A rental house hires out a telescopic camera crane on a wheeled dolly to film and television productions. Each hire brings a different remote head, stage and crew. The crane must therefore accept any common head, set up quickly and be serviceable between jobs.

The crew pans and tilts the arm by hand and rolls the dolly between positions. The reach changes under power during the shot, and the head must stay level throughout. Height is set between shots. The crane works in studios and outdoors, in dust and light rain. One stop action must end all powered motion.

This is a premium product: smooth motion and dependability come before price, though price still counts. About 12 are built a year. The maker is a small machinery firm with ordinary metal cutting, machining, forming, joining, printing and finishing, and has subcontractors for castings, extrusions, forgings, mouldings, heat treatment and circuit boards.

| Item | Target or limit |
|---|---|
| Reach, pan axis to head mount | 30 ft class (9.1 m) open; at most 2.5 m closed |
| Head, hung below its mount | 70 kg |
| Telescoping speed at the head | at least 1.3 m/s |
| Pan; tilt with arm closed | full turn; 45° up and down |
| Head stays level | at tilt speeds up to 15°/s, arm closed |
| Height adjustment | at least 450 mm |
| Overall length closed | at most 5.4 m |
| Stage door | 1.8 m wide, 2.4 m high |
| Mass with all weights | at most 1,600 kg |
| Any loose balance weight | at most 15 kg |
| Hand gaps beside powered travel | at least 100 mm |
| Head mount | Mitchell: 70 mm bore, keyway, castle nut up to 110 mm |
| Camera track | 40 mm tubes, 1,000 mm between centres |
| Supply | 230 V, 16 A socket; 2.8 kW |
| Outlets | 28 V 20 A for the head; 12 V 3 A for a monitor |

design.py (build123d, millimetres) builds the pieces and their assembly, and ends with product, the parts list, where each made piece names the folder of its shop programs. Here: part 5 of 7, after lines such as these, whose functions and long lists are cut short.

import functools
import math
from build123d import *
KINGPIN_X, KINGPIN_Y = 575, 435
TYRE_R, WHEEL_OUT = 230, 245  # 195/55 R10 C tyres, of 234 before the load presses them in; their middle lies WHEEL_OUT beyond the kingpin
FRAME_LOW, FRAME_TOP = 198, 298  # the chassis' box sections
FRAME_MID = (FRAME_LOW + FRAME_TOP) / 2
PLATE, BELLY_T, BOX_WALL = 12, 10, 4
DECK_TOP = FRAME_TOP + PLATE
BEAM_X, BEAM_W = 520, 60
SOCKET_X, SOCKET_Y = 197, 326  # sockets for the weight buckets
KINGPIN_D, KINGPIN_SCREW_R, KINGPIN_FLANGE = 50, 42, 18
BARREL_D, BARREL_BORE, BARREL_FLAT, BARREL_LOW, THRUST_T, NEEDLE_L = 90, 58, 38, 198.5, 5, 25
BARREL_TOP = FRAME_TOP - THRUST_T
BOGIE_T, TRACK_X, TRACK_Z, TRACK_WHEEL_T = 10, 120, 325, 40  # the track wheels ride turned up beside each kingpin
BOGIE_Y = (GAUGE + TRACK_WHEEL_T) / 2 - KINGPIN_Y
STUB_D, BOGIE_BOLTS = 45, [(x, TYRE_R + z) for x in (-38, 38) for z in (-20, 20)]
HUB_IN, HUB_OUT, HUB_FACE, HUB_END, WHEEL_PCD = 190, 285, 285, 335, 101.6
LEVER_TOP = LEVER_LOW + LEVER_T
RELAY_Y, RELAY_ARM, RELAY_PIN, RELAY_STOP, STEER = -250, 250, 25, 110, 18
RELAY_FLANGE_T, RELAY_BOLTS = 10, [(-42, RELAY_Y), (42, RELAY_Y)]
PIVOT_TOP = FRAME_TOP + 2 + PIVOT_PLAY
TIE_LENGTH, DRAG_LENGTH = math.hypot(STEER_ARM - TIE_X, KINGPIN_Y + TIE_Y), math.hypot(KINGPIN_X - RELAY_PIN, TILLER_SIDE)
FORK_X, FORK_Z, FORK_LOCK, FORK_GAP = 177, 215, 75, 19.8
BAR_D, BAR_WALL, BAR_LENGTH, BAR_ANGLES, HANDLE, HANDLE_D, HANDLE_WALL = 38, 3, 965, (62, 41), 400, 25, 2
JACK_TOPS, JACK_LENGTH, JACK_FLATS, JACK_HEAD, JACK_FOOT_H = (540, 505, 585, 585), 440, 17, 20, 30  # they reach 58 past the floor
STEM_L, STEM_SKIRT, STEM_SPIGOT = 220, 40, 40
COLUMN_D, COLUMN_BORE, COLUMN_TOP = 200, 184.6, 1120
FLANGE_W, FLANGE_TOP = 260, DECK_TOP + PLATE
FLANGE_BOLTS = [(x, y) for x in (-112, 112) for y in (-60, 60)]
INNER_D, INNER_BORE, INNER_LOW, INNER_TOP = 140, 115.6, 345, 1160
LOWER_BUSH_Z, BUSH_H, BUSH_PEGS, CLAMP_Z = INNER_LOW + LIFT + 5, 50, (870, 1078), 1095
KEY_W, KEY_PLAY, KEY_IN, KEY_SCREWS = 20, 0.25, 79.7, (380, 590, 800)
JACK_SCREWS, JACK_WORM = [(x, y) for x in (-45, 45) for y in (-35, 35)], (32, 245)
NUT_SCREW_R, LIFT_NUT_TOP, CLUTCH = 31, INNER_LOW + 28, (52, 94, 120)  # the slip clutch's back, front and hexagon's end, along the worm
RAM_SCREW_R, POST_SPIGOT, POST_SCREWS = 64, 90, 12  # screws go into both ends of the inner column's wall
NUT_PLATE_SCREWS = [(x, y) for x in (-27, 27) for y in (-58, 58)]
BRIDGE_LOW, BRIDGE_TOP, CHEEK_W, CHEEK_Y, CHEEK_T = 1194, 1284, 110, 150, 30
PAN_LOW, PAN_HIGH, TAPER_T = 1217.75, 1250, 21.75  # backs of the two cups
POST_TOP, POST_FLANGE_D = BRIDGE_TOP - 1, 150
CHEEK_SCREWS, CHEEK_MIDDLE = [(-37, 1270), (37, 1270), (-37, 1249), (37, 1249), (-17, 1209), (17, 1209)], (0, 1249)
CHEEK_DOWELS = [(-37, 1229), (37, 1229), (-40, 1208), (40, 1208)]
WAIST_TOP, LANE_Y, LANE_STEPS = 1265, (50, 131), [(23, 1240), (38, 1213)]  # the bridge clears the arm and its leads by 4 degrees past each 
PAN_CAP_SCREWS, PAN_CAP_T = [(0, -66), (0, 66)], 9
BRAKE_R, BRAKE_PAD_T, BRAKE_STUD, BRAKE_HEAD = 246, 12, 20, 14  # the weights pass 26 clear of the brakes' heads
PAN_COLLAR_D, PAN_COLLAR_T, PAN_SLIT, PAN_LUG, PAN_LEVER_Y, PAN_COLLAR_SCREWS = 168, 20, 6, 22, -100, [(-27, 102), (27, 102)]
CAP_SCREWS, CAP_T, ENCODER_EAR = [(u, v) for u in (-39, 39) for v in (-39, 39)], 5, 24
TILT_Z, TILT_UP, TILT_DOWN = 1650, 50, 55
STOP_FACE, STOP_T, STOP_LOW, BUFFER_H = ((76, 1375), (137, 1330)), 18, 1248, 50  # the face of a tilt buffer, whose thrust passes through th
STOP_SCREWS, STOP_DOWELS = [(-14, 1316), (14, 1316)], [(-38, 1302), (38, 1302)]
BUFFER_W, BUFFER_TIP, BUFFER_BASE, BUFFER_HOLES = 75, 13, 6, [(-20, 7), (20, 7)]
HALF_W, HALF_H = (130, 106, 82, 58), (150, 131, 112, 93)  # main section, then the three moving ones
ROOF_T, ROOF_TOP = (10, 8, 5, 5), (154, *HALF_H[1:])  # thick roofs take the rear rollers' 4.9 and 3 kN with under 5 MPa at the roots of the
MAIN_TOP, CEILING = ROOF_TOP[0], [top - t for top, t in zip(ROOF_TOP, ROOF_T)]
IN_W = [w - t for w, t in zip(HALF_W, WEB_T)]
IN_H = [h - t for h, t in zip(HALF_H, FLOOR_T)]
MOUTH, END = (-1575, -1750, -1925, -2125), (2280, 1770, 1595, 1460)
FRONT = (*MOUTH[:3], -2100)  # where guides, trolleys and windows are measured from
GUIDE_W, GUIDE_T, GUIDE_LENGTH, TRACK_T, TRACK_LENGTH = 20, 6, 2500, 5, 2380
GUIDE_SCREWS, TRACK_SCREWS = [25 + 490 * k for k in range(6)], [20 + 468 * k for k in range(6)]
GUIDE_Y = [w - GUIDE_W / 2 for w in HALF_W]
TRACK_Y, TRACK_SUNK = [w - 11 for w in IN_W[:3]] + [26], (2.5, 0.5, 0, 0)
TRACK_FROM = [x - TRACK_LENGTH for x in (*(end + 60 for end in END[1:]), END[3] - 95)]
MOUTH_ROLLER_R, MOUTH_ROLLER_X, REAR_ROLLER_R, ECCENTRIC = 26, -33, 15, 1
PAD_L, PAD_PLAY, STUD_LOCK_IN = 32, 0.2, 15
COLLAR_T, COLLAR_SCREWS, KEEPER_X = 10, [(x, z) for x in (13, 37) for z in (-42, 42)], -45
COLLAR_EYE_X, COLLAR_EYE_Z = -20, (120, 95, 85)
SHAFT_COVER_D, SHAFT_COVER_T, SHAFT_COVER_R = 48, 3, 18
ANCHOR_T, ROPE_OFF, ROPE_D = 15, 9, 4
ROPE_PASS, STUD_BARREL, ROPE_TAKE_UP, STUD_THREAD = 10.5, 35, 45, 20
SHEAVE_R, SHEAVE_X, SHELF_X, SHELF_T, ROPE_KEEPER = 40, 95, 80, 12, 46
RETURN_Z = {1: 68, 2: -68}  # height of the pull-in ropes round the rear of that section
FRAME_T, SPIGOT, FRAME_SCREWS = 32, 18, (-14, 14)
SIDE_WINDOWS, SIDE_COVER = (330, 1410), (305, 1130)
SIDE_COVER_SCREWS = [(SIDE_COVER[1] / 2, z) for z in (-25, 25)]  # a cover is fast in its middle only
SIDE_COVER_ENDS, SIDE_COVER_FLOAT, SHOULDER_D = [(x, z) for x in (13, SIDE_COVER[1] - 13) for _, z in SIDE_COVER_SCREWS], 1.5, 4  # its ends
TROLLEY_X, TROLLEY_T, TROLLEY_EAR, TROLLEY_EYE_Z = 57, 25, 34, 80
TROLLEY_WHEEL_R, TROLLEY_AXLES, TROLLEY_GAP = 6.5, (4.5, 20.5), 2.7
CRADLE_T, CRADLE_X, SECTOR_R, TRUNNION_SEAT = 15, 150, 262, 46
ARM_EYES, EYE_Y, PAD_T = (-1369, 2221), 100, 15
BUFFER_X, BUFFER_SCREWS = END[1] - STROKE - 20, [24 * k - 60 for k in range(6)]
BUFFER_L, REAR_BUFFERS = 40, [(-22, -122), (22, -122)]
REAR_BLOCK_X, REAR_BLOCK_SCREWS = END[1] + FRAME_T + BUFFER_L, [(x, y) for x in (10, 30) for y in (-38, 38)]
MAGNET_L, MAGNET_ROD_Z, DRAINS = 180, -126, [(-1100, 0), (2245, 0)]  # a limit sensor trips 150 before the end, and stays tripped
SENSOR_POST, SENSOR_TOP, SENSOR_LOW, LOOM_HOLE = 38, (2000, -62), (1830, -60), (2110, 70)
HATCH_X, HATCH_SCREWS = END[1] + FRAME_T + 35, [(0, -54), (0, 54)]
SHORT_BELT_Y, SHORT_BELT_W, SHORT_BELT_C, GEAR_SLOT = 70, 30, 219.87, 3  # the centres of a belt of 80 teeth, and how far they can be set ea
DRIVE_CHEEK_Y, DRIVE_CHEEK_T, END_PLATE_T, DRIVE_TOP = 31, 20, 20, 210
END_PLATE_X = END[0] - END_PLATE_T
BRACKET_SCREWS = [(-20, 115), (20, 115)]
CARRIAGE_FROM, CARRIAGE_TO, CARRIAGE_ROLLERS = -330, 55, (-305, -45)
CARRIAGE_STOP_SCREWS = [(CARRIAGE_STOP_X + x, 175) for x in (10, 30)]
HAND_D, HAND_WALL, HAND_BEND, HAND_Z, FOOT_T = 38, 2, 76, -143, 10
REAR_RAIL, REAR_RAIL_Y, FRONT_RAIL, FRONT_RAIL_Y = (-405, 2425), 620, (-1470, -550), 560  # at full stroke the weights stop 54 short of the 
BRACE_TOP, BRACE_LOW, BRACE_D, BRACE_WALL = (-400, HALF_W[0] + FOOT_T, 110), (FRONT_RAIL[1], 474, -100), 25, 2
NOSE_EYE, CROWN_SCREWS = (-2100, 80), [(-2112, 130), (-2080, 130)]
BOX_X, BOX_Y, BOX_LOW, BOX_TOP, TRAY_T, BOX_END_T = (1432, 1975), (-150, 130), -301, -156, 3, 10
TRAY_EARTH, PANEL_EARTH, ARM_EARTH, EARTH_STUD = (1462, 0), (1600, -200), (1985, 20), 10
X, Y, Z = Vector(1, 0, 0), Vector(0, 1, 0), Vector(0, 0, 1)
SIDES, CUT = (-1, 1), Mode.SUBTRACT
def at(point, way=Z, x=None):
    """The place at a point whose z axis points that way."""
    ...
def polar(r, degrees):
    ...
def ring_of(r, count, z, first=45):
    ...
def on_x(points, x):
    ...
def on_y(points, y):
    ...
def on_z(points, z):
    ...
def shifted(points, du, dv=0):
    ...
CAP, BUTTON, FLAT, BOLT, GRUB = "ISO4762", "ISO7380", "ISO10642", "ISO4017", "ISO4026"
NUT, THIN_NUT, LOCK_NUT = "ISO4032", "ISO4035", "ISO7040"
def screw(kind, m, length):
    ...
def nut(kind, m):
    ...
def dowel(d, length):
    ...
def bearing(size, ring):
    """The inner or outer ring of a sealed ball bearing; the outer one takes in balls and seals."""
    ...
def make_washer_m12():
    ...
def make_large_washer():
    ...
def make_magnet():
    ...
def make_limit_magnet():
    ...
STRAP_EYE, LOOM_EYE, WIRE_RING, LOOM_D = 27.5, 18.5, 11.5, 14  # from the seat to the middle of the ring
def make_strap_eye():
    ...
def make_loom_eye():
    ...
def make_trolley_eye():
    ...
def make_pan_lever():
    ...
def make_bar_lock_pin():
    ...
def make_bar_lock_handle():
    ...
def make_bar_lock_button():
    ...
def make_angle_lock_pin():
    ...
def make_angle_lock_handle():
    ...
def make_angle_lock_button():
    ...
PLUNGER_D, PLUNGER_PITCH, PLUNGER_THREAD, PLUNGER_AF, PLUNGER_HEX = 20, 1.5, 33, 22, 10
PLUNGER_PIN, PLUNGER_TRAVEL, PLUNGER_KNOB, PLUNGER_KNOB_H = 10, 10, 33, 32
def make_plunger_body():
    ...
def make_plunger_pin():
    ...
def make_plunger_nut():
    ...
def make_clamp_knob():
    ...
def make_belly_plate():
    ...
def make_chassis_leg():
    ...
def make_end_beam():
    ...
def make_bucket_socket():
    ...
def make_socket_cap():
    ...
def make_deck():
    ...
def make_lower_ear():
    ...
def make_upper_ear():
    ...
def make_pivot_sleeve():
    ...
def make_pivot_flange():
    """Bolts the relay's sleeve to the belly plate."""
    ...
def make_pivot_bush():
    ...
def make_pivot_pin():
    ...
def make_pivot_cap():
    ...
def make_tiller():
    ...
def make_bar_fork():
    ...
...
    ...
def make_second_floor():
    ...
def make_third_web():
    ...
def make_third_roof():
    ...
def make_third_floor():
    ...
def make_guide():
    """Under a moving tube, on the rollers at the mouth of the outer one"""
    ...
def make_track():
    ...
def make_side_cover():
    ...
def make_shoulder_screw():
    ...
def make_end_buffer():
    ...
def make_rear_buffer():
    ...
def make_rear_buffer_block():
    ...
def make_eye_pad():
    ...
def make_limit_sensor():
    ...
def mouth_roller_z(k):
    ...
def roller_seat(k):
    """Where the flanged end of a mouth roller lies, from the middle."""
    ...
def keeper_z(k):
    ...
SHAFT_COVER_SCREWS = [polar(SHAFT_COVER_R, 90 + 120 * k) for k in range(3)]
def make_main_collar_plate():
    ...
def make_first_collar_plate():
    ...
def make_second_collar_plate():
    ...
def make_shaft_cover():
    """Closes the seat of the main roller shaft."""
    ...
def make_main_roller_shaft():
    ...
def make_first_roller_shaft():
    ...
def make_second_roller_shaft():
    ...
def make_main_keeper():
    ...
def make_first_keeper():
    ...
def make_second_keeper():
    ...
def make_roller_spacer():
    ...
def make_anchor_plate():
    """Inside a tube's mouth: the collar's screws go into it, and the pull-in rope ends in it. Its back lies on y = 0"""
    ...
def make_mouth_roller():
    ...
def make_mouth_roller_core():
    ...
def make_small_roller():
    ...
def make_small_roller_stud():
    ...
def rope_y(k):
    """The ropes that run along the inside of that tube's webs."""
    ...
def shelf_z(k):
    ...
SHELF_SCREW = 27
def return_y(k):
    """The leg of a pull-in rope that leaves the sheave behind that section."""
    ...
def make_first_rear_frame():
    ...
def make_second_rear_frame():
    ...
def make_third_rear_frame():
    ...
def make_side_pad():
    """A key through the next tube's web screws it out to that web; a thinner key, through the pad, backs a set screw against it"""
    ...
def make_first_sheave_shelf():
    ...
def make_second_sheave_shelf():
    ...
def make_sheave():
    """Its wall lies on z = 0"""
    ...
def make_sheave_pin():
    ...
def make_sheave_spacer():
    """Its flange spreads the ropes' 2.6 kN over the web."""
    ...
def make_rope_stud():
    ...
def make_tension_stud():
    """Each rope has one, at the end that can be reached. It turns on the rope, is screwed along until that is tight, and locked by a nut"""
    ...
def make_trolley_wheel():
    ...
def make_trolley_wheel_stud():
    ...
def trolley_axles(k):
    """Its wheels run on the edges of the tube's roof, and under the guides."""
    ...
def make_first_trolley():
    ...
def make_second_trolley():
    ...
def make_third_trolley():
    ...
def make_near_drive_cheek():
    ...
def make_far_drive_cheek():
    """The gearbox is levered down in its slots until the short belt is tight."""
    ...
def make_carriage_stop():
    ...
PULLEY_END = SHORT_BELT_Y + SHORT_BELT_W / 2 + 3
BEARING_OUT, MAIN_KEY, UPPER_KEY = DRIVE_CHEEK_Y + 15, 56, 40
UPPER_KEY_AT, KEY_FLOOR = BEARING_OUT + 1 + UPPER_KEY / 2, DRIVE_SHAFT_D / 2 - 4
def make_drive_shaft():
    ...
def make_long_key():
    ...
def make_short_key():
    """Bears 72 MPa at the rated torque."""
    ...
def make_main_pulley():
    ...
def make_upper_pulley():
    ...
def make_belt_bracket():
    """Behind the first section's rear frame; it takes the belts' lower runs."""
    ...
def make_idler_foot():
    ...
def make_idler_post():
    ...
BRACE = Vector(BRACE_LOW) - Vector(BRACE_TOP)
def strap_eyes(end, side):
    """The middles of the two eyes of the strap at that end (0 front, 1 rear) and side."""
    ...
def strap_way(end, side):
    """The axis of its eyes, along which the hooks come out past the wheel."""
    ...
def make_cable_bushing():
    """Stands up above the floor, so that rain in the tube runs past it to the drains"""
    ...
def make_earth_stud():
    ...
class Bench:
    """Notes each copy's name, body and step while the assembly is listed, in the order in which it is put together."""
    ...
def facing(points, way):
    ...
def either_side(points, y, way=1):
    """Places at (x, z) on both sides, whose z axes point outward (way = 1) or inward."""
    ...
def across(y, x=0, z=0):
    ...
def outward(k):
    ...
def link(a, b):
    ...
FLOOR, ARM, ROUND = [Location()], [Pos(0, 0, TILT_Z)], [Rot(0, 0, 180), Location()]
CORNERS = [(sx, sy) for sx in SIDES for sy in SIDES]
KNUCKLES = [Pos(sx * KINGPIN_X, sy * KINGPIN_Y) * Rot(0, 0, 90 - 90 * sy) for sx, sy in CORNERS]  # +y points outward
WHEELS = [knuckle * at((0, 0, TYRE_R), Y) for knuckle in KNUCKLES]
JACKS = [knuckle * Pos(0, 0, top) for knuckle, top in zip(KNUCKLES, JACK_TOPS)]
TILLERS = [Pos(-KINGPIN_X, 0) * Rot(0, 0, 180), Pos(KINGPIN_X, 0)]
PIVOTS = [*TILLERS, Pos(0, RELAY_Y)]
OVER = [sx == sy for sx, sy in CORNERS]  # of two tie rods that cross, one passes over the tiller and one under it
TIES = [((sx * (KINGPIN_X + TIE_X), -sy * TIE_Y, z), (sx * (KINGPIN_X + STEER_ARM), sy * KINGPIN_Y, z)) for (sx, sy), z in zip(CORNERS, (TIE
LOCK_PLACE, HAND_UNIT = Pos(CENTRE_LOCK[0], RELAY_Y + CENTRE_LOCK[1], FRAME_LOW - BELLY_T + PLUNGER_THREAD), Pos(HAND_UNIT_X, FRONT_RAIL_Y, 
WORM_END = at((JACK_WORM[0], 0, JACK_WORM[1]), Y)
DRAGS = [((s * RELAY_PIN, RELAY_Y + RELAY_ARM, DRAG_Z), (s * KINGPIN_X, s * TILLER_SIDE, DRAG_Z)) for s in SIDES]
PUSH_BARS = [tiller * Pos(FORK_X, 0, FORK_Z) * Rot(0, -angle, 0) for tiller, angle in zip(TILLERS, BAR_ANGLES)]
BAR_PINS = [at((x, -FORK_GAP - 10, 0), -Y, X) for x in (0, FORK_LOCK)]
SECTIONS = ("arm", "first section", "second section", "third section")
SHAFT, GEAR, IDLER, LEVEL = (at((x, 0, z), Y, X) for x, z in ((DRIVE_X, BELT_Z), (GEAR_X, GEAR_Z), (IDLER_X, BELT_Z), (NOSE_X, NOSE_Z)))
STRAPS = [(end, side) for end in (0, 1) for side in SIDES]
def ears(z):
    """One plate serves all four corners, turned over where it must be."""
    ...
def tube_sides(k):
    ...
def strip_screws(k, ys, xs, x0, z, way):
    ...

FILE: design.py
def rear_rollers(k):
    wide, heights, _ = frame_sizes(k)
    return either_side([(END[k] + FRAME_T / 2, z) for z in heights], wide)


def rear_roller_locks(k):
    """Their tips bear on the studs' shanks."""
    wide, heights, _ = frame_sizes(k)
    return [at((END[k] + FRAME_T / 2 - ECCENTRIC, s * (wide - STUD_LOCK_IN), z + 12 * way), way * Z) for z, way in zip(heights, SIDES) for s in SIDES]


def side_pads(k, behind=0):
    """The faces of that section's pads, or places that far behind them."""
    return either_side([(END[k] + FRAME_T / 2, frame_sizes(k)[2])], IN_W[k - 1] - PAD_PLAY - behind)


def track_screws(k):
    return strip_screws(k, TRACK_Y, TRACK_SCREWS, TRACK_FROM[k], ROOF_TOP[k] - TRACK_SUNK[k], Z)


def trolley_wheels(k):
    return either_side(shifted(trolley_axles(k), FRONT[k] + TROLLEY_X), HALF_W[k] + TROLLEY_GAP, -1)


def carriage_rollers(side, y, z):
    return facing([(x, side * y, z) for x in CARRIAGE_ROLLERS], -side * Y)


def front_sheaves(k):
    return either_side([(MOUTH[k] + SHEAVE_X, 0)], IN_W[k], -1)


def rear_sheaves(k):
    way = -Z if RETURN_Z[k] > 0 else Z
    return facing([(END[k] + SHELF_X, s * (rope_y(k - 1) - SHEAVE_R), RETURN_Z[k] - way.Z * ROPE_OFF) for s in SIDES], way)


def mouth_rollers(k, out=0):
    return either_side([(MOUTH[k] + MOUTH_ROLLER_X, mouth_roller_z(k))], roller_seat(k) + out)


def rope_ends(k):
    """For the ropes that end at the rear of that tube: the places of their studs, each with the length to its nut."""
    pair = lambda x, y, z, way, thick: [(at((x, s * y, z), way), thick) for s in SIDES]
    whole, spare = SPIGOT + FRAME_T, ROPE_TAKE_UP if k in (0, 3) else 0
    if k < 2:
        x, thick = (END[1] - SPIGOT, whole) if k else (END_PLATE_X, END_PLATE_T)
        return pair(x - spare, rope_y(k + 1), SHEAVE_R, -X, thick + spare)
    return pair(END[k] - spare, rope_y(k - 1), -SHEAVE_R, -X, FRAME_T + spare) + pair(END[k] + FRAME_T, return_y(k - 1), RETURN_Z[k - 1], X, whole)


def rope_studs(k):
    return [place for place, _ in rope_ends(k)]


def rope_nuts(k):
    return [place * Pos(0, 0, -thick) * Rot(180, 0, 0) for place, thick in rope_ends(k)]


def anchor_plates(k):
    return [Pos(MOUTH[k], s * IN_W[k], 0) * Rot(90 - 90 * s, 0, 0) for s in SIDES]


def anchor_ends(k, x, way):
    return facing([(MOUTH[k] + x, s * rope_y(k), RETURN_Z[k + 1]) for s in SIDES], way)


def loom_eyes():
    """From the main section's collar to the nose: body, x, the seat's distance from the middle, z."""
    eyes = []
    for k in range(3):
        eyes += [(SECTIONS[k], MOUTH[k] + COLLAR_EYE_X, HALF_W[k] + COLLAR_T, COLLAR_EYE_Z[k]),
                 (f"trolley {k + 1}", FRONT[k + 1] + TROLLEY_X + TROLLEY_T / 2, HALF_W[k + 1] + TROLLEY_EAR, TROLLEY_EYE_Z)]
    return [*eyes, (SECTIONS[3], NOSE_EYE[0], HALF_W[3] + COLLAR_T, NOSE_EYE[1])]


def eye_places(k):
    _, x, y, z = loom_eyes()[k]
    return [at((x, s * y, z), s * Y, Z) for s in SIDES]


def brace_place(side):
    top, way = Vector(BRACE_TOP[0], side * BRACE_TOP[1], BRACE_TOP[2]), Vector(BRACE.X, side * BRACE.Y, BRACE.Z).normalized()
    return Plane(top, way, way.cross(side * Y)).location


def front_handrail_place(k):
    return Pos(sum(FRONT_RAIL) / 2, SIDES[k] * FRONT_RAIL_Y, HAND_Z) * Rot(180 - 180 * k, 0, 0)


def side_of(y, xs=(0,)):
    return lambda k: [Pos(x, SIDES[k] * y, 0) for x in xs]


def over_under(over, under):
    """Places for a tie rod that passes over its tiller, and for one that passes under it."""
    return lambda k: over if OVER[k] else under


def tie_rod_path(k):
    """An upper one comes down between the tiller's sleeve and its forks, and slides under its steering arm."""
    sx, sy = CORNERS[k]
    return [[0, -sy * 60, 0], [0, 0, 50], [sx * 50, 0, 0], [0, 0, 200]] if OVER[k] else [[0, 0, -60]]


def hoop_place(x, top):
    return Plane((x, 0, top), Y, X).location


if __name__ == "__main__":
    bench = Bench()
    fit, within, begin, finish = bench.fit, bench.within, bench.begin, bench.finish
    assembly = Compound(children=[
        # chassis, MIG welded
        *fit("dolly", make_belly_plate),  # Belly plate
        *fit("dolly", make_chassis_leg, [Pos(0, 0, FRAME_MID) * Rot(0, 0, math.degrees(math.atan2(sy * KINGPIN_Y, sx * KINGPIN_X))) for sx, sy in CORNERS], Z, to={"Belly plate": "weld"}),  # Chassis leg
        *fit("dolly", make_end_beam, [Pos(s * BEAM_X, 0, FRAME_MID) * Rot(0, 0, -90 * s) for s in SIDES], Z, to={"Chassis leg": "weld"}),  # End beam
        *fit("dolly", make_stowage_bar, travel=100, to={"Chassis leg": "weld"}),  # Stowage bar
        *fit("dolly", make_bucket_socket, [Pos(sx * SOCKET_X, 0, FRAME_MID) * Rot(0, 0, 90 * sy) * Rot(90 - 90 * sx * sy, 0, 0) for sx, sy in CORNERS], Z, to={"Chassis leg": "weld"}),  # Bucket socket
        *fit("dolly", make_socket_cap, [at((sx * SOCKET_X, sy * SOCKET_Y, FRAME_MID), sy * Y, -sy * X) for sx, sy in CORNERS], to={"Bucket socket": "weld"}),  # Socket cap
        *fit("dolly", make_pivot_sleeve, TILLERS, Z, to={"End beam": "weld"}),  # Pivot sleeve
        *fit("dolly", make_lower_ear, ears(FRAME_LOW - PLATE / 2), -Z, to={"Chassis leg": "weld"}),  # Lower ear
        *fit("dolly", make_upper_ear, ears(FRAME_TOP + PLATE / 2), Z, to={"Chassis leg": "weld"}),  # Upper ear
        *fit("dolly", make_deck, to={"Chassis leg": "weld"}),  # Deck
        *begin("relay pivot", PIVOTS[2:]),  # Group
        *fit("dolly", make_pivot_flange),  # Pivot flange
        *fit("dolly", make_pivot_sleeve, travel=30, to={"Pivot flange": "weld"}),  # Pivot sleeve
        *finish(Z, 130),  # Group
        *fit("dolly", screw(BOLT, 10, 20), facing(on_z(RELAY_BOLTS, FRAME_LOW + RELAY_FLANGE_T), Z)),  # Bolt M10x20
        *begin("centre lock"),  # Group
        *fit("dolly", make_plunger_body, LOCK_PLACE),  # Plunger body
        *fit("dolly", make_plunger_pin, LOCK_PLACE * Pos(0, 0, PLUNGER_TRAVEL), unit=True),  # Plunger pin
        *fit("dolly", make_plunger_nut, LOCK_PLACE * Pos(0, 0, BELLY_T - PLUNGER_THREAD), -Z, 25),  # Plunger nut
        *finish(path=[[0, 0, 12], [60, -60, 0]]),  # Group
        *fit("dolly", make_pivot_bush, [p * q for p in PIVOTS for q in (Pos(0, 0, FRAME_TOP), at((0, 0, LEVER_TOP + 2), -Z))], to={"Pivot sleeve": "press"}),  # Pivot bush
        *fit("dolly", screw(CAP, 10, 10), at((0, RELAY_Y + RELAY_STOP, FRAME_LOW - BELLY_T), -Z)),  # Cap screw M10x10
        *fit("dolly", make_strap_eye, [at(strap_eyes(*strap)[0] - Z * STRAP_EYE, Z, Z.cross(strap_way(*strap))) for strap in STRAPS]),  # Strap eye
        # knuckles
        *begin("knuckle", KNUCKLES),  # Group
        *fit("knuckle {k}", make_knuckle_barrel),  # Knuckle barrel
        *fit("knuckle {k}", make_steering_arm, lambda k: Rot(0, 0, 90 - 90 * math.prod(CORNERS[k])), -Z, to={"Knuckle barrel": "weld"}),  # Steering arm
        *fit("knuckle {k}", make_stub_axle, at((0, 0, TYRE_R), Y), travel=40, to={"Knuckle barrel": "weld"}),  # Stub axle
        *fit("knuckle {k}", make_bogie_flange, way=Y, travel=240, to={"Stub axle": "weld"}),  # Bogie flange
        *fit("knuckle {k}", make_bogie_plate, travel=70),  # Bogie plate
        *fit("knuckle {k}", screw(BOLT, 10, 20), facing(on_y(BOGIE_BOLTS, BOGIE_Y + 2 * BOGIE_T), Y)),  # Bolt M10x20
        *fit("knuckle {k}", make_kingpin_bearing, [Pos(0, 0, BARREL_TOP - NEEDLE_L - 1), at((0, 0, BARREL_LOW + NEEDLE_L + 1), -Z)], to={"Knuckle barrel": "press"}),  # Kingpin bearing
        *fit("knuckle {k}", make_kingpin_thrust_bearing, Pos(0, 0, BARREL_TOP)),  # Kingpin thrust bearing
        *finish(Y, 140),  # Group
        *within(KNUCKLES),  # Frame
        *fit("dolly", make_kingpin),  # Kingpin
        *fit("dolly", screw(CAP, 8, 30), facing(ring_of(KINGPIN_SCREW_R, 4, DECK_TOP + KINGPIN_FLANGE), Z)),  # Cap screw M8x30
        *fit("knuckle {k}", make_track_wheel_bush, facing([(s * TRACK_X, BOGIE_Y, TRACK_Z) for s in SIDES], -Y), Z, 160),  # Track wheel bush
        *fit("track wheel {n}", make_track_wheel, facing([(s * TRACK_X, BOGIE_Y, TRACK_Z) for s in SIDES], -Y), unit=True),  # Track wheel
        *fit("knuckle {k}", screw(CAP, 12, 50), facing([(s * TRACK_X, BOGIE_Y - TRACK_WHEEL_T, TRACK_Z) for s in SIDES], -Y), travel=52),  # Cap screw M12x50
        *within(JACKS),  # Frame
        *fit("dolly", make_jack_screw, way=-Z, travel=JACK_LENGTH - 30),  # Jack screw
        *fit("dolly", make_jack_foot, unit=True),  # Jack foot
        *within(KNUCKLES),  # Frame

        *fit("dolly", nut(THIN_NUT, 24), Pos(0, 0, DECK_TOP + KINGPIN_FLANGE + 12), travel=260),  # Thin nut M24
        *within(FLOOR),  # Frame
        *begin("handwheel", [jack * Pos(0, 0, STEM_L - STEM_SKIRT - JACK_HEAD) for jack in JACKS[:2]]),  # Group
        *fit("dolly", make_handwheel_stem, to={"Jack screw": "rests"}),  # Handwheel stem
        *fit("dolly", make_handwheel),  # Handwheel
        *fit("dolly", dowel(6, 45), at((0, -22.5, STEM_SPIGOT / 2), Y), to={"Handwheel stem": "press"}),  # Dowel 6x45
        *finish(Z, STEM_SKIRT + JACK_HEAD + 10),  # Group
        # wheels
        *begin("hub", WHEELS),  # Group
        *fit("wheel {k}", make_wheel_hub),  # Wheel hub
        *fit("wheel {k}", bearing(6205, "outer"), Pos(0, 0, HUB_IN), -Z, 30, to={"Wheel hub": "press"}),  # Bearing 6205 outer ring
        *fit("knuckle {k}", bearing(6205, "inner"), Pos(0, 0, HUB_IN), unit=True),  # Bearing 6205 inner ring
        *fit("knuckle {k}", make_hub_spacer, travel=140),  # Hub spacer
        *fit("wheel {k}", bearing(6205, "outer"), Pos(0, 0, HUB_OUT), Z, 60, to={"Wheel hub": "press"}),  # Bearing 6205 outer ring
        *fit("knuckle {k}", bearing(6205, "inner"), Pos(0, 0, HUB_OUT), unit=True),  # Bearing 6205 inner ring
        *finish(Z, 150),  # Group
        *within(WHEELS),  # Frame
        *fit("knuckle {k}", nut(LOCK_NUT, 20), Pos(0, 0, HUB_OUT + 15), travel=45),  # Lock nut M20
        *fit("wheel {k}", make_hub_cap, Pos(0, 0, HUB_END), to={"Wheel hub": "press"}),  # Hub cap
        *within(FLOOR),  # Frame
        *begin("wheel", [wheel * Pos(0, 0, WHEEL_OUT) for wheel in WHEELS]),  # Group
        *fit("wheel {k}", make_wheel_barrel),  # Wheel barrel
        *fit("wheel {k}", make_wheel_spokes, unit=True),  # Wheel spokes
        *fit("wheel {k}", make_tyre, to={"Wheel barrel": "press"}),  # Tyre
        *finish(Z, 220),  # Group
        *within(WHEELS),  # Frame
        *fit("wheel {k}", screw(CAP, 12, 30), facing(ring_of(WHEEL_PCD / 2, 4, HUB_FACE + 14), Z), travel=60),  # Cap screw M12x30
        *within(FLOOR),  # Frame
        # column
        *begin("column"),  # Group
        *fit("dolly", make_column_flange),  # Column flange
        *fit("dolly", make_outer_column, travel=40, to={"Column flange": "weld"}),  # Outer column
        *fit("dolly", make_column_gusset, [Pos(0, 0, FLANGE_TOP) * Rot(0, 0, 45 + 90 * k) for k in range(4)], lambda n: (*polar(1, 45 + 90 * n), 0), to={"Column flange": "weld", "Outer column": "weld"}),  # Column gusset
        *fit("dolly", make_column_key, way=-Z, travel=550),  # Column key
        *fit("dolly", screw(BUTTON, 8, 20), facing([(0, COLUMN_D / 2, z) for z in KEY_SCREWS], Y)),  # Button screw M8x20
        *fit("dolly", make_lower_column_bush, travel=290),  # Lower column bush
        *fit("dolly", make_upper_column_bush),  # Upper column bush
        *fit("dolly", screw(BUTTON, 8, 16), [place for z in BUSH_PEGS for place in radial(COLUMN_D / 2, z)]),  # Button screw M8x16
        *begin("ram"),  # Group
        *fit("dolly", make_lift_gearbox),  # Lift gearbox
        *fit("lift spindle", make_lift_spindle, unit=True),  # Lift spindle
        *fit("lift worm", make_lift_worm, WORM_END, unit=True),  # Lift worm
        *fit("ram", make_lift_nut, unit=True),  # Lift nut
        *fit("ram", make_nut_plate, travel=590),  # Nut plate
        *fit("ram", screw(CAP, 8, 65), facing(ring_of(NUT_SCREW_R, 4, INNER_LOW + 30), Z)),  # Cap screw M8x65
        *fit("ram", make_inner_column, travel=570),  # Inner column
        *fit("ram", screw(CAP, 6, 40), facing(on_z(NUT_PLATE_SCREWS, DECK_TOP + 15), -Z)),  # Cap screw M6x40
        *fit("lift worm", make_slip_clutch, WORM_END, travel=45),  # Slip clutch
        *fit("lift worm", screw(GRUB, 6, 10), WORM_END * at((20, 0, CLUTCH[0] + 14), X)),  # Set screw M6x10
        *finish(-Z, 860),  # Group
        *fit("ram", make_pan_post, travel=POST_SPIGOT + 15),  # Pan post
        *fit("ram", screw(FLAT, 6, 50), facing(ring_of(RAM_SCREW_R, POST_SCREWS, BRIDGE_LOW - 2, 15), Z)),  # Countersunk screw M6x50
        *fit("dolly", make_clamp_knob, radial(INNER_D / 2 + 36.3, CLAMP_Z, 0, 2)),  # Clamp knob
        *finish(Z, 130),  # Group
        *fit("dolly", screw(BOLT, 12, 25), facing(on_z(FLANGE_BOLTS, FLANGE_TOP), Z)),  # Bolt M12x25
        *fit("dolly", screw(FLAT, 10, 25), facing(on_z(JACK_SCREWS, FRAME_LOW - BELLY_T), -Z)),  # Countersunk screw M10x25
        # steering
        *begin("tiller", TILLERS),  # Group
        *fit("tiller {k}", make_tiller),  # Tiller
        *fit("tiller {k}", make_pivot_pin, travel=30, to={"Tiller": "weld"}),  # Pivot pin
        *fit("tiller {k}", make_bar_fork, across(FORK_GAP + 5), Z, 30, to={"Tiller": "weld"}),  # Bar fork
        *finish(-Z, 135),  # Group
        *begin("relay", PIVOTS[2:]),  # Group
        *fit("relay", make_relay_lever),  # Relay lever
        *fit("relay", make_pivot_pin, travel=30, to={"Relay lever": "weld"}),  # Pivot pin
        *finish(-Z, 135),  # Group
        *within(TILLERS),  # Frame
        *fit("tiller {k}", make_pivot_cap, Pos(0, 0, PIVOT_TOP)),  # Pivot cap
        *fit("tiller {k}", screw(CAP, 8, 20), Pos(0, 0, PIVOT_TOP + 5)),  # Cap screw M8x20
        *within(PIVOTS[2:]),  # Frame
        *fit("relay", make_pivot_cap, Pos(0, 0, PIVOT_TOP)),  # Pivot cap
        *fit("relay", screw(CAP, 8, 20), Pos(0, 0, PIVOT_TOP + 5)),  # Cap screw M8x20
        *within(FLOOR),  # Frame
        *begin("tie rod", [link(*ends) for ends in TIES]),  # Group
        *fit("tie rod {k}", make_tie_rod),  # Tie rod
        *fit("tie rod {k}", nut(THIN_NUT, 12), [at((ROD_FROM, 0, 0), -X), at((TIE_LENGTH - ROD_FROM, 0, 0), X)]),  # Thin nut M12
        *fit("tie rod {k}", make_rod_end, way=-X, travel=40),  # Rod end
        *fit(lambda k: f"tiller {k // 2 + 1}", make_rod_end_ball, unit=True),  # Rod end ball
        *fit("tie rod {k}", make_rod_end, Pos(TIE_LENGTH, 0) * Rot(0, 0, 180), X, 40),  # Rod end
        *fit("knuckle {k}", make_rod_end_ball, Pos(TIE_LENGTH, 0), unit=True),  # Rod end ball
        *finish(path=tie_rod_path),  # Group
        *within([link(*ends) for ends in TIES]),  # Frame
        *fit(lambda k: f"tiller {k // 2 + 1}", make_washer_m12, over_under(Pos(0, 0, -10.5), Pos(0, 0, 8)), over_under(-Y, Y)),  # Washer m12
        *fit(lambda k: f"tiller {k // 2 + 1}", screw(CAP, 12, 30), over_under(Pos(0, 0, 8), at((0, 0, -8), -Z))),  # Cap screw M12x30
        *fit("knuckle {k}", make_washer_m12, over_under(Pos(TIE_LENGTH, 0, 8), []), -Y),  # Washer m12
        *fit("knuckle {k}", screw(CAP, 12, 30), over_under(at((TIE_LENGTH, 0, -8), -Z), [])),  # Cap screw M12x30
        *fit("knuckle {k}", make_tie_rod_spacer, over_under([], Pos(TIE_LENGTH, 0, 8)), Y),  # Tie rod spacer
        *fit("knuckle {k}", screw(CAP, 12, 70), over_under([], at((TIE_LENGTH, 0, -8), -Z))),  # Cap screw M12x70
        *within([link(*ends) for ends in DRAGS]),  # Frame
        *fit("relay", make_washer_m12, Pos(0, 0, 8), -Z),  # Washer m12
        *fit("tiller {k}", make_washer_m12, Pos(DRAG_LENGTH, 0, 8), -Z),  # Washer m12
        *begin("coupling rod"),  # Group
        *fit("coupling rod {k}", make_coupling_rod),  # Coupling rod
        *fit("coupling rod {k}", nut(THIN_NUT, 12), [at((ROD_FROM, 0, 0), -X), at((DRAG_LENGTH - ROD_FROM, 0, 0), X)]),  # Thin nut M12
        *fit("coupling rod {k}", make_rod_end, way=-X, travel=40),  # Rod end
        *fit("relay", make_rod_end_ball, unit=True),  # Rod end ball
        *fit("coupling rod {k}", make_rod_end, Pos(DRAG_LENGTH, 0) * Rot(0, 0, 180), X, 40),  # Rod end
        *fit("tiller {k}", make_rod_end_ball, Pos(DRAG_LENGTH, 0), unit=True),  # Rod end ball
        *finish(-Z, 40),  # Group
        *fit("relay", screw(CAP, 12, 30), at((0, 0, -8), -Z)),  # Cap screw M12x30
        *fit("tiller {k}", screw(CAP, 12, 30), at((DRAG_LENGTH, 0, -8), -Z)),  # Cap screw M12x30
        *within(PUSH_BARS),  # Frame
        *begin("push bar"),  # Group
        *fit("tiller {k}", make_push_bar),  # Push bar
        *fit("tiller {k}", make_bar_handle, at((BAR_LENGTH, 0, 0), Y), travel=260, to={"Push bar": "weld"}),  # Bar handle
        *fit("tiller {k}", make_hand_grip, either_side([(BAR_LENGTH, 0)], HANDLE / 2), to={"Bar handle": "press"}),  # Hand grip
        *finish(X, 140),  # Group
        *fit("tiller {k}", make_bar_lock_pin, BAR_PINS[0], travel=80),  # Bar lock pin
        *fit("tiller {k}", make_bar_lock_handle, BAR_PINS[0], unit=True),  # Bar lock handle
        *fit("tiller {k}", make_bar_lock_button, BAR_PINS[0], unit=True),  # Bar lock button
        *fit("tiller {k}", make_angle_lock_pin, BAR_PINS[1], travel=80),  # Angle lock pin
        *fit("tiller {k}", make_angle_lock_handle, BAR_PINS[1], unit=True),  # Angle lock handle
        *fit("tiller {k}", make_angle_lock_button, BAR_PINS[1], unit=True),  # Angle lock button
        *within(FLOOR),  # Frame
        # pan bearings and yoke
        *fit("ram", make_pan_bearing_cone, at((0, 0, PAN_LOW), -Z), Z, 110, to={"Pan post": "press"}),  # Pan bearing cone
        *begin("bridge"),  # Group
        *fit("yoke", make_yoke_bridge),  # Yoke bridge
        *fit("yoke", make_pan_bearing_cup, [at((0, 0, PAN_LOW), -Z), Pos(0, 0, PAN_HIGH)], travel=50, to={"Yoke bridge": "press"}),  # Pan bearing cup
        *fit("yoke", make_pan_collar, way=-Z),  # Pan collar
        *fit("yoke", screw(CAP, 10, 40), facing(on_z(PAN_COLLAR_SCREWS, BRIDGE_LOW - PAN_COLLAR_T), -Z)),  # Cap screw M10x40
        *fit("yoke", dowel(12, 28), either_side(CHEEK_DOWELS, CHEEK_Y - 12), to={"Yoke bridge": "press"}),  # Dowel 12x28
        *finish(Z, 115),  # Group
        *fit("ram", make_pan_bearing_cone, Pos(0, 0, PAN_HIGH), travel=50),  # Pan bearing cone
        *fit("ram", make_pan_nut, Pos(0, 0, PAN_NUT_Z), travel=30),  # Pan nut
        *fit("ram", make_magnet, Pos(0, 0, POST_TOP), to={"Pan post": "glue"}),  # Magnet
        *fit("yoke", make_pan_cap),  # Pan cap
        *fit("yoke", screw(BUTTON, 5, 20), facing(on_z(PAN_CAP_SCREWS, WAIST_TOP + PAN_CAP_T), Z)),  # Button screw M5x20
        *fit("yoke", make_encoder, Pos(0, 0, BRIDGE_TOP + CAP_T)),  # Encoder
        *fit("yoke", screw(CAP, 3, 8), facing([(0, s * ENCODER_EAR, BRIDGE_TOP + CAP_T + 3) for s in SIDES], Z)),  # Cap screw M3x8
        *fit("yoke", make_pan_lever, at((PAN_LUG, PAN_LEVER_Y, BRIDGE_LOW - PAN_COLLAR_T / 2), X, -Y), travel=50),  # Pan lever
        *begin("far cheek"),  # Group
        *fit("yoke", make_yoke_cheek),  # Yoke cheek
        *fit("yoke", make_tilt_stop, way=-Y),  # Tilt stop
        *fit("yoke", dowel(8, 20), facing(on_y(STOP_DOWELS, CHEEK_Y + 10), -Y), to={"Tilt stop": "press"}),  # Dowel 8x20
        *fit("yoke", screw(FLAT, 10, 35), facing(on_y(STOP_SCREWS, STOP_IN), -Y)),  # Countersunk screw M10x35
        *fit("yoke", make_tilt_buffer, BUFFER_SEATS),  # Tilt buffer
        *fit("yoke", screw(BUTTON, 5, 16), [place * Pos(0, 0, BUFFER_BASE) for place in BUFFER_SCREW_SEATS], travel=BUFFER_H + 15),  # Button screw M5x16
        *fit("yoke", bearing(6208, "outer"), at((0, CHEEK_Y, TILT_Z), Y), -Y, to={"Yoke cheek": "press"}),  # Bearing 6208 outer ring
        *fit("arm", bearing(6208, "inner"), at((0, CHEEK_Y, TILT_Z), Y), unit=True),  # Bearing 6208 inner ring
        *fit("yoke", make_brake_pad, at((0, HALF_W[0] + CRADLE_T, TILT_Z - BRAKE_R), Y), -Y),  # Brake pad
        *finish(Y, 40),  # Group
        *fit("yoke", screw(CAP, 10, 50), facing(on_y(CHEEK_SCREWS, CHEEK_Y + CHEEK_T), Y)),  # Cap screw M10x50
        # the tubes, TIG welded in a jig; each goes into the next from behind
        *begin("arm", ARM),  # Group
        *fit(SECTIONS[0], make_main_floor, Pos(0, 0, -HALF_H[0])),  # Main floor
        *fit(SECTIONS[0], make_main_web, tube_sides(0), outward, to={"Main floor": "weld"}),  # Main web
        *fit(SECTIONS[0], make_main_roof, Pos(0, 0, CEILING[0]), to={"Main web": "weld"}),  # Main roof
        *fit("arm", make_eye_pad, [Pos(x, s * EYE_Y, -HALF_H[0]) for x in ARM_EYES for s in SIDES], -Z, to={"Main floor": "weld"}),  # Eye pad
        *fit("arm", make_idler_foot, to={"Main roof": "weld"}),  # Idler foot
        *fit("arm", make_idler_post, to={"Main roof": "weld"}),  # Idler post
        *fit(SECTIONS[0], make_track, across(TRACK_Y[0], TRACK_FROM[0], CEILING[0]), X, END[0] - TRACK_FROM[0] + 10),  # Track
        *fit(SECTIONS[0], screw(FLAT, 5, 12), track_screws(0)),  # Countersunk screw M5x12
        *fit("arm", make_end_buffer, Pos(BUFFER_X, 0, -IN_H[0]), -X, BUFFER_X - MOUTH[0] + 30),  # End buffer
        *fit("arm", screw(FLAT, 6, 16), facing([(BUFFER_X, y, -HALF_H[0]) for y in BUFFER_SCREWS], -Z)),  # Countersunk screw M6x16
        *begin("first section"),  # Group
        *fit(SECTIONS[1], make_first_floor, Pos(0, 0, -HALF_H[1])),  # First floor
        *fit(SECTIONS[1], make_first_web, tube_sides(1), outward, to={"First floor": "weld"}),  # First web
        *fit(SECTIONS[1], make_first_roof, Pos(0, 0, CEILING[1]), to={"First web": "weld"}),  # First roof
        *fit(SECTIONS[1], make_track, across(TRACK_Y[1], TRACK_FROM[1], CEILING[1]), X, END[1] - TRACK_FROM[1] + 10),  # Track
        *fit(SECTIONS[1], screw(FLAT, 5, 12), track_screws(1)),  # Countersunk screw M5x12
        *fit(SECTIONS[1], make_guide, across(GUIDE_Y[1], FRONT[1], -HALF_H[1]), -Z),  # Guide
        *fit(SECTIONS[1], screw(FLAT, 5, 10), strip_screws(1, GUIDE_Y, GUIDE_SCREWS, FRONT[1], -HALF_H[1] - GUIDE_T, -Z)),  # Countersunk screw M5x10
        *fit(SECTIONS[1], make_side_cover, across(HALF_W[1] + 0.75, FRONT[1] + SIDE_COVER[0]), outward),  # Side cover
        *fit(SECTIONS[1], screw(BUTTON, 3, 6), either_side(shifted(SIDE_COVER_SCREWS, FRONT[1] + SIDE_COVER[0]), HALF_W[1] + 1.5)),  # Button screw M3x6
        *fit(SECTIONS[1], make_shoulder_screw, either_side(shifted(SIDE_COVER_ENDS, FRONT[1] + SIDE_COVER[0]), HALF_W[1])),  # Shoulder screw
        *begin("second section"),  # Group
        *fit(SECTIONS[2], make_second_floor, Pos(0, 0, -HALF_H[2])),  # Second floor
        *fit(SECTIONS[2], make_second_web, tube_sides(2), outward, to={"Second floor": "weld"}),  # Second web
        *fit(SECTIONS[2], make_second_roof, Pos(0, 0, CEILING[2]), to={"Second web": "weld"}),  # Second roof
        *fit(SECTIONS[2], make_track, across(TRACK_Y[2], TRACK_FROM[2], CEILING[2]), X, END[2] - TRACK_FROM[2] + 10),  # Track
        *fit(SECTIONS[2], screw(FLAT, 5, 10), track_screws(2)),  # Countersunk screw M5x10
        *fit(SECTIONS[2], make_guide, across(GUIDE_Y[2], FRONT[2], -HALF_H[2]), -Z),  # Guide
        *fit(SECTIONS[2], screw(FLAT, 5, 10), strip_screws(2, GUIDE_Y, GUIDE_SCREWS, FRONT[2], -HALF_H[2] - GUIDE_T, -Z)),  # Countersunk screw M5x10
        *fit(SECTIONS[2], make_side_cover, across(HALF_W[2] + 0.75, FRONT[2] + SIDE_COVER[0]), outward),  # Side cover
        *fit(SECTIONS[2], screw(BUTTON, 3, 6), either_side(shifted(SIDE_COVER_SCREWS, FRONT[2] + SIDE_COVER[0]), HALF_W[2] + 1.5)),  # Button screw M3x6
        *fit(SECTIONS[2], make_shoulder_screw, either_side(shifted(SIDE_COVER_ENDS, FRONT[2] + SIDE_COVER[0]), HALF_W[2])),  # Shoulder screw
        *begin("third section"),  # Group
        *fit(SECTIONS[3], make_third_floor, Pos(0, 0, -HALF_H[3])),  # Third floor
        *fit(SECTIONS[3], make_third_web, tube_sides(3), outward, to={"Third floor": "weld"}),  # Third web
        *fit(SECTIONS[3], make_third_roof, Pos(0, 0, CEILING[3]), to={"Third web": "weld"}),  # Third roof
        *fit(SECTIONS[3], make_track, across(TRACK_Y[3], TRACK_FROM[3], CEILING[3]), X, END[3] - TRACK_FROM[3] + 10),  # Track
        *fit(SECTIONS[3], screw(FLAT, 5, 10), track_screws(3)),  # Countersunk screw M5x10
        *fit(SECTIONS[3], make_guide, across(GUIDE_Y[3], FRONT[3], -HALF_H[3]), -Z),  # Guide
        *fit(SECTIONS[3], screw(FLAT, 5, 10), strip_screws(3, GUIDE_Y, GUIDE_SCREWS, FRONT[3], -HALF_H[3] - GUIDE_T, -Z)),  # Countersunk screw M5x10
        *fit(SECTIONS[3], make_side_cover, across(HALF_W[3] + 0.75, FRONT[3] + SIDE_COVER[0]), outward),  # Side cover
        *fit(SECTIONS[3], screw(BUTTON, 3, 6), either_side(shifted(SIDE_COVER_SCREWS, FRONT[3] + SIDE_COVER[0]), HALF_W[3] + 1.5)),  # Button screw M3x6
        *fit(SECTIONS[3], make_shoulder_screw, either_side(shifted(SIDE_COVER_ENDS, FRONT[3] + SIDE_COVER[0]), HALF_W[3])),  # Shoulder screw
        *begin("third rear frame"),  # Group
        *fit(SECTIONS[3], make_third_rear_frame, Pos(END[3], 0)),  # Third rear frame
        *fit(SECTIONS[3], make_small_roller_stud, rear_rollers(3)),  # Small roller stud
        *fit("small roller {n}", make_small_roller, rear_rollers(3), unit=True),  # Small roller
        *fit(SECTIONS[3], screw(GRUB, 6, 6), rear_roller_locks(3)),  # Set screw M6x6
        *fit(SECTIONS[3], screw(GRUB, 12, 20), side_pads(3, PAD_L), travel=45),  # Set screw M12x20
        *fit(SECTIONS[3], make_side_pad, side_pads(3)),  # Side pad
        *fit(SECTIONS[3], make_tension_stud, rope_studs(3)[:2]),  # Tension stud
        *fit(SECTIONS[3], nut(THIN_NUT, 6), rope_nuts(3)[:2], travel=45),  # Thin nut M6
        *fit(SECTIONS[3], make_rope_stud, rope_studs(3)[2:]),  # Rope stud
        *fit(SECTIONS[3], nut(LOCK_NUT, 6), rope_nuts(3)[2:], travel=35),  # Lock nut M6
        *finish(X, 70),  # Group
        *fit(SECTIONS[3], screw(BUTTON, 6, 16), either_side([(END[3] - SPIGOT / 2, z) for z in FRAME_SCREWS], HALF_W[3])),  # Button screw M6x16
        *finish(X, END[2] - MOUTH[3] + 20),  # Group
        *begin("second rear frame"),  # Group
        *fit(SECTIONS[2], make_second_rear_frame, Pos(END[2], 0)),  # Second rear frame
        *fit(SECTIONS[2], make_small_roller_stud, rear_rollers(2)),  # Small roller stud
        *fit("small roller {n}", make_small_roller, rear_rollers(2), unit=True),  # Small roller
        *fit(SECTIONS[2], screw(GRUB, 6, 6), rear_roller_locks(2)),  # Set screw M6x6
        *fit(SECTIONS[2], screw(GRUB, 12, 20), side_pads(2, PAD_L), travel=45),  # Set screw M12x20
        *fit(SECTIONS[2], make_side_pad, side_pads(2)),  # Side pad
        *fit(SECTIONS[2], make_rope_stud, rope_studs(2)),  # Rope stud
        *fit(SECTIONS[2], nut(LOCK_NUT, 6), rope_nuts(2), travel=35),  # Lock nut M6
        *fit(SECTIONS[2], make_second_sheave_shelf, Pos(END[2], 0, shelf_z(2)), X),  # Second sheave shelf
        *fit(SECTIONS[2], screw(CAP, 6, 70), facing([(END[2] - SPIGOT, s * SHELF_SCREW, shelf_z(2)) for s in SIDES], -X)),  # Cap screw M6x70
        *begin("second rear sheave", [ARM[0] * place for place in rear_sheaves(2)]),  # Group
        *fit("sheave {n}", make_sheave),  # Sheave
        *fit(lambda k: f"sheave {len(bench.named('Sheave')) - 1 + k}", bearing(61907, "outer"), Pos(0, 0, 4), to={"Sheave": "press"}),  # Bearing 61907 outer ring
        *fit(SECTIONS[2], bearing(61907, "inner"), Pos(0, 0, 4), unit=True),  # Bearing 61907 inner ring
        *fit(SECTIONS[2], make_sheave_pin),  # Sheave pin
        *fit(SECTIONS[2], make_sheave_spacer, way=-Z),  # Sheave spacer
        *finish(X, 70),  # Group
        *fit(SECTIONS[2], screw(BUTTON, 8, 25), [place * at((0, 0, -SHELF_T), -Z) for place in rear_sheaves(2)]),  # Button screw M8x25
        *fit(SECTIONS[2], dowel(4, 24), [place * Pos(ROPE_KEEPER, 0, -SHELF_T) for place in rear_sheaves(2)], to={"Second sheave shelf": "press"}),  # Dowel 4x24
        *finish(X, 70),  # Group
        *fit(SECTIONS[2], screw(BUTTON, 6, 16), either_side([(END[2] - SPIGOT / 2, z) for z in FRAME_SCREWS], HALF_W[2])),  # Button screw M6x16
        *finish(X, END[1] - MOUTH[3] + 20),  # Group
        *begin("first rear frame"),  # Group
        *fit(SECTIONS[1], make_first_rear_frame, Pos(END[1], 0)),  # First rear frame
        *fit(SECTIONS[1], make_small_roller_stud, rear_rollers(1)),  # Small roller stud
        *fit("small roller {n}", make_small_roller, rear_rollers(1), unit=True),  # Small roller
        *fit(SECTIONS[1], screw(GRUB, 6, 6), rear_roller_locks(1)),  # Set screw M6x6
        *fit(SECTIONS[1], screw(GRUB, 12, 20), side_pads(1, PAD_L), travel=45),  # Set screw M12x20
        *fit(SECTIONS[1], make_side_pad, side_pads(1)),  # Side pad
        *fit(SECTIONS[1], make_rope_stud, rope_studs(1)),  # Rope stud
        *fit(SECTIONS[1], nut(LOCK_NUT, 6), rope_nuts(1), travel=35),  # Lock nut M6
        *fit(SECTIONS[1], make_first_sheave_shelf, Pos(END[1], 0, shelf_z(1)), X),  # First sheave shelf
        *fit(SECTIONS[1], screw(CAP, 6, 70), facing([(END[1] - SPIGOT, s * SHELF_SCREW, shelf_z(1)) for s in SIDES], -X)),  # Cap screw M6x70
        *begin("first rear sheave", [ARM[0] * place for place in rear_sheaves(1)]),  # Group
        *fit("sheave {n}", make_sheave),  # Sheave
        *fit(lambda k: f"sheave {len(bench.named('Sheave')) - 1 + k}", bearing(61907, "outer"), Pos(0, 0, 4), to={"Sheave": "press"}),  # Bearing 61907 outer ring
        *fit(SECTIONS[1], bearing(61907, "inner"), Pos(0, 0, 4), unit=True),  # Bearing 61907 inner ring
        *fit(SECTIONS[1], make_sheave_pin),  # Sheave pin
        *fit(SECTIONS[1], make_sheave_spacer, way=-Z),  # Sheave spacer
        *finish(X, 70),  # Group
        *fit(SECTIONS[1], screw(BUTTON, 8, 25), [place * at((0, 0, -SHELF_T), -Z) for place in rear_sheaves(1)]),  # Button screw M8x25
        *fit(SECTIONS[1], dowel(4, 24), [place * Pos(ROPE_KEEPER, 0, -SHELF_T) for place in rear_sheaves(1)], to={"First sheave shelf": "press"}),  # Dowel 4x24
        *fit(SECTIONS[1], make_belt_bracket, Pos(HATCH_X, 0), X),  # Belt bracket
        *fit(SECTIONS[1], screw(CAP, 8, 70), facing(on_x(BRACKET_SCREWS, END[1] - SPIGOT), -X)),  # Cap screw M8x70
        *finish(X, 110),  # Group
        *fit(SECTIONS[1], screw(BUTTON, 6, 16), either_side([(END[1] - SPIGOT / 2, z) for z in FRAME_SCREWS], HALF_W[1])),  # Button screw M6x16
        *finish(X, END[0] - MOUTH[3] + 20),  # Group
        # collars and trolleys, from the main section's mouth forward
        *begin("main anchor", [ARM[0]] * 2),  # Group
        *fit(SECTIONS[0], make_anchor_plate, lambda k: anchor_plates(0)[k]),  # Anchor plate
        *fit(SECTIONS[0], make_tension_stud, lambda k: anchor_ends(0, 50 + ROPE_TAKE_UP, X)[k]),  # Tension stud
        *fit(SECTIONS[0], nut(THIN_NUT, 6), lambda k: anchor_ends(0, 0, -X)[k], travel=25),  # Thin nut M6
        *finish(-X, 140),  # Group
        *begin("main rollers"),  # Group
        *fit(SECTIONS[0], make_main_roller_shaft, at((MOUTH[0] + MOUTH_ROLLER_X, 0, mouth_roller_z(0)), Y)),  # Main roller shaft
        *fit(SECTIONS[0], make_mouth_roller_core, mouth_rollers(0), travel=70),  # Mouth roller core
        *fit("mouth roller {n}", make_mouth_roller, mouth_rollers(0), unit=True),  # Mouth roller
        *fit(SECTIONS[0], make_roller_spacer, mouth_rollers(0, 25), travel=45),  # Roller spacer
        *finish(-Z, 70),  # Group
        *fit(SECTIONS[0], make_main_keeper, Pos(MOUTH[0], 0)),  # Main keeper
        *fit(SECTIONS[0], make_main_collar_plate, across(HALF_W[0] + COLLAR_T / 2, MOUTH[0]), outward),  # Main collar plate
        *fit(SECTIONS[0], screw(BUTTON, 8, 25), either_side(shifted(COLLAR_SCREWS, MOUTH[0]), HALF_W[0] + COLLAR_T)),  # Button screw M8x25
        *fit(SECTIONS[0], screw(BUTTON, 6, 25), either_side([(MOUTH[0] + KEEPER_X, keeper_z(0))], HALF_W[0] + COLLAR_T)),  # Button screw M6x25
        *fit(SECTIONS[0], make_shaft_cover, across(HALF_W[0] + COLLAR_T + SHAFT_COVER_T / 2, MOUTH[0] + MOUTH_ROLLER_X, mouth_roller_z(0)), outward),  # Shaft cover
        *fit(SECTIONS[0], screw(BUTTON, 4, 12), either_side(shifted(SHAFT_COVER_SCREWS, MOUTH[0] + MOUTH_ROLLER_X, mouth_roller_z(0)), HALF_W[0] + COLLAR_T + SHAFT_COVER_T)),  # Button screw M4x12
        *fit(SECTIONS[0], make_loom_eye, eye_places(0)),  # Loom eye
        *begin("first front sheave", [ARM[0] * place for place in front_sheaves(1)]),  # Group
        *fit("sheave {n}", make_sheave),  # Sheave
        *fit(lambda k: f"sheave {len(bench.named('Sheave')) - 1 + k}", bearing(61907, "outer"), Pos(0, 0, 4), to={"Sheave": "press"}),  # Bearing 61907 outer ring
        *fit(SECTIONS[1], bearing(61907, "inner"), Pos(0, 0, 4), unit=True),  # Bearing 61907 inner ring
        *fit(SECTIONS[1], make_sheave_pin),  # Sheave pin
        *fit(SECTIONS[1], make_sheave_spacer, way=-Z),  # Sheave spacer
        *finish(-X, SHEAVE_X + 50),  # Group
        *fit(SECTIONS[1], make_large_washer, either_side([(MOUTH[1] + SHEAVE_X, 0)], HALF_W[1])),  # Large washer
        *fit(SECTIONS[1], screw(BUTTON, 8, 20), either_side([(MOUTH[1] + SHEAVE_X, 0)], HALF_W[1] + 3)),  # Button screw M8x20
        *begin("first trolley"),  # Group
        *fit("trolley 1", make_first_trolley, Pos(FRONT[1] + TROLLEY_X, 0)),  # First trolley
        *fit("trolley 1", make_trolley_wheel_stud, trolley_wheels(1)),  # Trolley wheel stud
        *fit("trolley wheel {n}", make_trolley_wheel, trolley_wheels(1), unit=True),  # Trolley wheel
        *finish(-X, FRONT[1] - MOUTH[3] + 100),  # Group
        *fit("trolley 1", make_trolley_eye, eye_places(1)),  # Trolley eye
        *begin("first anchor", [ARM[0]] * 2),  # Group
        *fit(SECTIONS[1], make_anchor_plate, lambda k: anchor_plates(1)[k]),  # Anchor plate
        *fit(SECTIONS[1], make_tension_stud, lambda k: anchor_ends(1, 50 + ROPE_TAKE_UP, X)[k]),  # Tension stud
        *fit(SECTIONS[1], nut(THIN_NUT, 6), lambda k: anchor_ends(1, 0, -X)[k], travel=25),  # Thin nut M6
        *finish(-X, 140),  # Group
        *begin("first rollers"),  # Group
        *fit(SECTIONS[1], make_first_roller_shaft, at((MOUTH[1] + MOUTH_ROLLER_X, 0, mouth_roller_z(1)), Y)),  # First roller shaft
        *fit(SECTIONS[1], make_mouth_roller_core, mouth_rollers(1), travel=70),  # Mouth roller core

        *fit("mouth roller {n}", make_mouth_roller, mouth_rollers(1), unit=True),  # Mouth roller
        *fit(SECTIONS[1], make_roller_spacer, mouth_rollers(1, 25), travel=45),  # Roller spacer
        *finish(-Z, 70),  # Group
        *fit(SECTIONS[1], make_first_keeper, Pos(MOUTH[1], 0)),  # First keeper
        *fit(SECTIONS[1], make_first_collar_plate, across(HALF_W[1] + COLLAR_T / 2, MOUTH[1]), outward),  # First collar plate
        *fit(SECTIONS[1], screw(BUTTON, 8, 25), either_side(shifted(COLLAR_SCREWS, MOUTH[1]), HALF_W[1] + COLLAR_T)),  # Button screw M8x25
        *fit(SECTIONS[1], screw(BUTTON, 6, 25), either_side([(MOUTH[1] + KEEPER_X, keeper_z(1))], HALF_W[1] + COLLAR_T)),  # Button screw M6x25
        *fit(SECTIONS[1], make_loom_eye, eye_places(2)),  # Loom eye
        *begin("second front sheave", [ARM[0] * place for place in front_sheaves(2)]),  # Group
        *fit("sheave {n}", make_sheave),  # Sheave
        *fit(lambda k: f"sheave {len(bench.named('Sheave')) - 1 + k}", bearing(61907, "outer"), Pos(0, 0, 4), to={"Sheave": "press"}),  # Bearing 61907 outer ring
        *fit(SECTIONS[2], bearing(61907, "inner"), Pos(0, 0, 4), unit=True),  # Bearing 61907 inner ring
        *fit(SECTIONS[2], make_sheave_pin),  # Sheave pin
        *fit(SECTIONS[2], make_sheave_spacer, way=-Z),  # Sheave spacer
        *finish(-X, SHEAVE_X + 50),  # Group
        *fit(SECTIONS[2], make_large_washer, either_side([(MOUTH[2] + SHEAVE_X, 0)], HALF_W[2])),  # Large washer
        *fit(SECTIONS[2], screw(BUTTON, 8, 20), either_side([(MOUTH[2] + SHEAVE_X, 0)], HALF_W[2] + 3)),  # Button screw M8x20
        *begin("second trolley"),  # Group
        *fit("trolley 2", make_second_trolley, Pos(FRONT[2] + TROLLEY_X, 0)),  # Second trolley
        *fit("trolley 2", make_trolley_wheel_stud, trolley_wheels(2)),  # Trolley wheel stud
        *fit("trolley wheel {n}", make_trolley_wheel, trolley_wheels(2), unit=True),  # Trolley wheel
        *finish(-X, FRONT[2] - MOUTH[3] + 100),  # Group
        *fit("trolley 2", make_trolley_eye, eye_places(3)),  # Trolley eye
        *fit(SECTIONS[2], make_anchor_plate, anchor_plates(2), -X),  # Anchor plate
        *begin("second rollers"),  # Group
        *fit(SECTIONS[2], make_second_roller_shaft, at((MOUTH[2] + MOUTH_ROLLER_X, 0, mouth_roller_z(2)), Y)),  # Second roller shaft
        *fit(SECTIONS[2], make_mouth_roller_core, mouth_rollers(2), travel=70),  # Mouth roller core
        *fit("mouth roller {n}", make_mouth_roller, mouth_rollers(2), unit=True),  # Mouth roller
        *fit(SECTIONS[2], make_roller_spacer, mouth_rollers(2, 25), travel=45),  # Roller spacer
        *finish(-Z, 70),  # Group
        *fit(SECTIONS[2], make_second_keeper, Pos(MOUTH[2], 0)),  # Second keeper
        *fit(SECTIONS[2], make_second_collar_plate, across(HALF_W[2] + COLLAR_T / 2, MOUTH[2]), outward),  # Second collar plate
        *fit(SECTIONS[2], screw(BUTTON, 8, 25), either_side(shifted(COLLAR_SCREWS, MOUTH[2]), HALF_W[2] + COLLAR_T)),  # Button screw M8x25
        *fit(SECTIONS[2], screw(BUTTON, 6, 25), either_side([(MOUTH[2] + KEEPER_X, keeper_z(2))], HALF_W[2] + COLLAR_T)),  # Button screw M6x25
        *fit(SECTIONS[2], make_loom_eye, eye_places(4)),  # Loom eye
        *begin("third trolley"),  # Group
        *fit("trolley 3", make_third_trolley, Pos(FRONT[3] + TROLLEY_X, 0)),  # Third trolley
        *fit("trolley 3", make_trolley_wheel_stud, trolley_wheels(3)),  # Trolley wheel stud
        *fit("trolley wheel {n}", make_trolley_wheel, trolley_wheels(3), unit=True),  # Trolley wheel
        *finish(-X, FRONT[3] - MOUTH[3] + 100),  # Group
        *fit("trolley 3", make_trolley_eye, eye_places(5)),  # Trolley eye
        # tail drive
        *begin("rear buffer"),  # Group
        *fit("arm", make_rear_buffer_block, Pos(REAR_BLOCK_X, 0)),  # Rear buffer block
        *fit("arm", make_rear_buffer, facing(on_x(REAR_BUFFERS, REAR_BLOCK_X), -X)),  # Rear buffer
        *finish(X, END[0] - REAR_BLOCK_X + 50),  # Group
        *fit("arm", screw(FLAT, 6, 20), facing(on_z(shifted(REAR_BLOCK_SCREWS, REAR_BLOCK_X), -HALF_H[0]), -Z)),  # Countersunk screw M6x20
        *fit("arm", make_limit_sensor, Pos(*SENSOR_LOW, -IN_H[0]), X, END[0] - SENSOR_LOW[0] + 30),  # Limit sensor
        *fit("arm", screw(BUTTON, 4, 12), Pos(*SENSOR_LOW, 7 - IN_H[0])),  # Button screw M4x12
        *fit(SECTIONS[1], make_limit_magnet, at((END[1] + FRAME_T, SENSOR_LOW[1], MAGNET_ROD_Z), X), travel=END[0] - END[1]),  # Limit magnet
        *fit("arm", make_earth_stud, Pos(*ARM_EARTH, -IN_H[0])),  # Earth stud
        *fit("arm", make_cable_bushing, Pos(*LOOM_HOLE, BOX_TOP), -Z, to={"Main floor": "press"}),  # Cable bushing
        *begin("drive"),  # Group
        *fit("arm", make_far_drive_cheek),  # Far drive cheek
        *fit("arm", bearing(6205, "outer"), SHAFT * Pos(0, 0, DRIVE_CHEEK_Y), -Y, to={"Far drive cheek": "press"}),  # Bearing 6205 outer ring
        *fit("drive shaft", bearing(6205, "inner"), SHAFT * Pos(0, 0, DRIVE_CHEEK_Y), unit=True),  # Bearing 6205 inner ring
        *begin("drive shaft"),  # Group
        *fit("drive shaft", make_drive_shaft, SHAFT),  # Drive shaft
        *fit("drive shaft", make_long_key, SHAFT * at((0, KEY_FLOOR, 0), Y, Z)),  # Long key
        *fit("drive shaft", make_main_pulley, SHAFT, -Y, 85),  # Main pulley
        *finish(-Y, 70),  # Group
        *begin("near drive cheek"),  # Group
        *fit("arm", make_near_drive_cheek),  # Near drive cheek
        *fit("arm", bearing(6205, "outer"), SHAFT * Pos(0, 0, -BEARING_OUT), Y, to={"Near drive cheek": "press"}),  # Bearing 6205 outer ring
        *fit("drive shaft", bearing(6205, "inner"), SHAFT * Pos(0, 0, -BEARING_OUT), unit=True),  # Bearing 6205 inner ring
        *finish(-Y, 30),  # Group
        *fit("arm", make_carriage_stop, way=-X),  # Carriage stop
        *fit("arm", screw(FLAT, 8, 35), either_side(CARRIAGE_STOP_SCREWS, DRIVE_CHEEK_Y + DRIVE_CHEEK_T)),  # Countersunk screw M8x35
        *fit("drive shaft", make_short_key, SHAFT * at((0, KEY_FLOOR, UPPER_KEY_AT), Y, Z), path=[[0, 0, -5], [0, 50, 0]]),  # Short key
        *fit("drive shaft", make_upper_pulley, SHAFT * Pos(0, 0, SHORT_BELT_Y)),  # Upper pulley
        *fit("drive shaft", make_large_washer, [SHAFT * Pos(0, 0, PULLEY_END), SHAFT * at((0, 0, -BEARING_OUT), -Z)]),  # Large washer
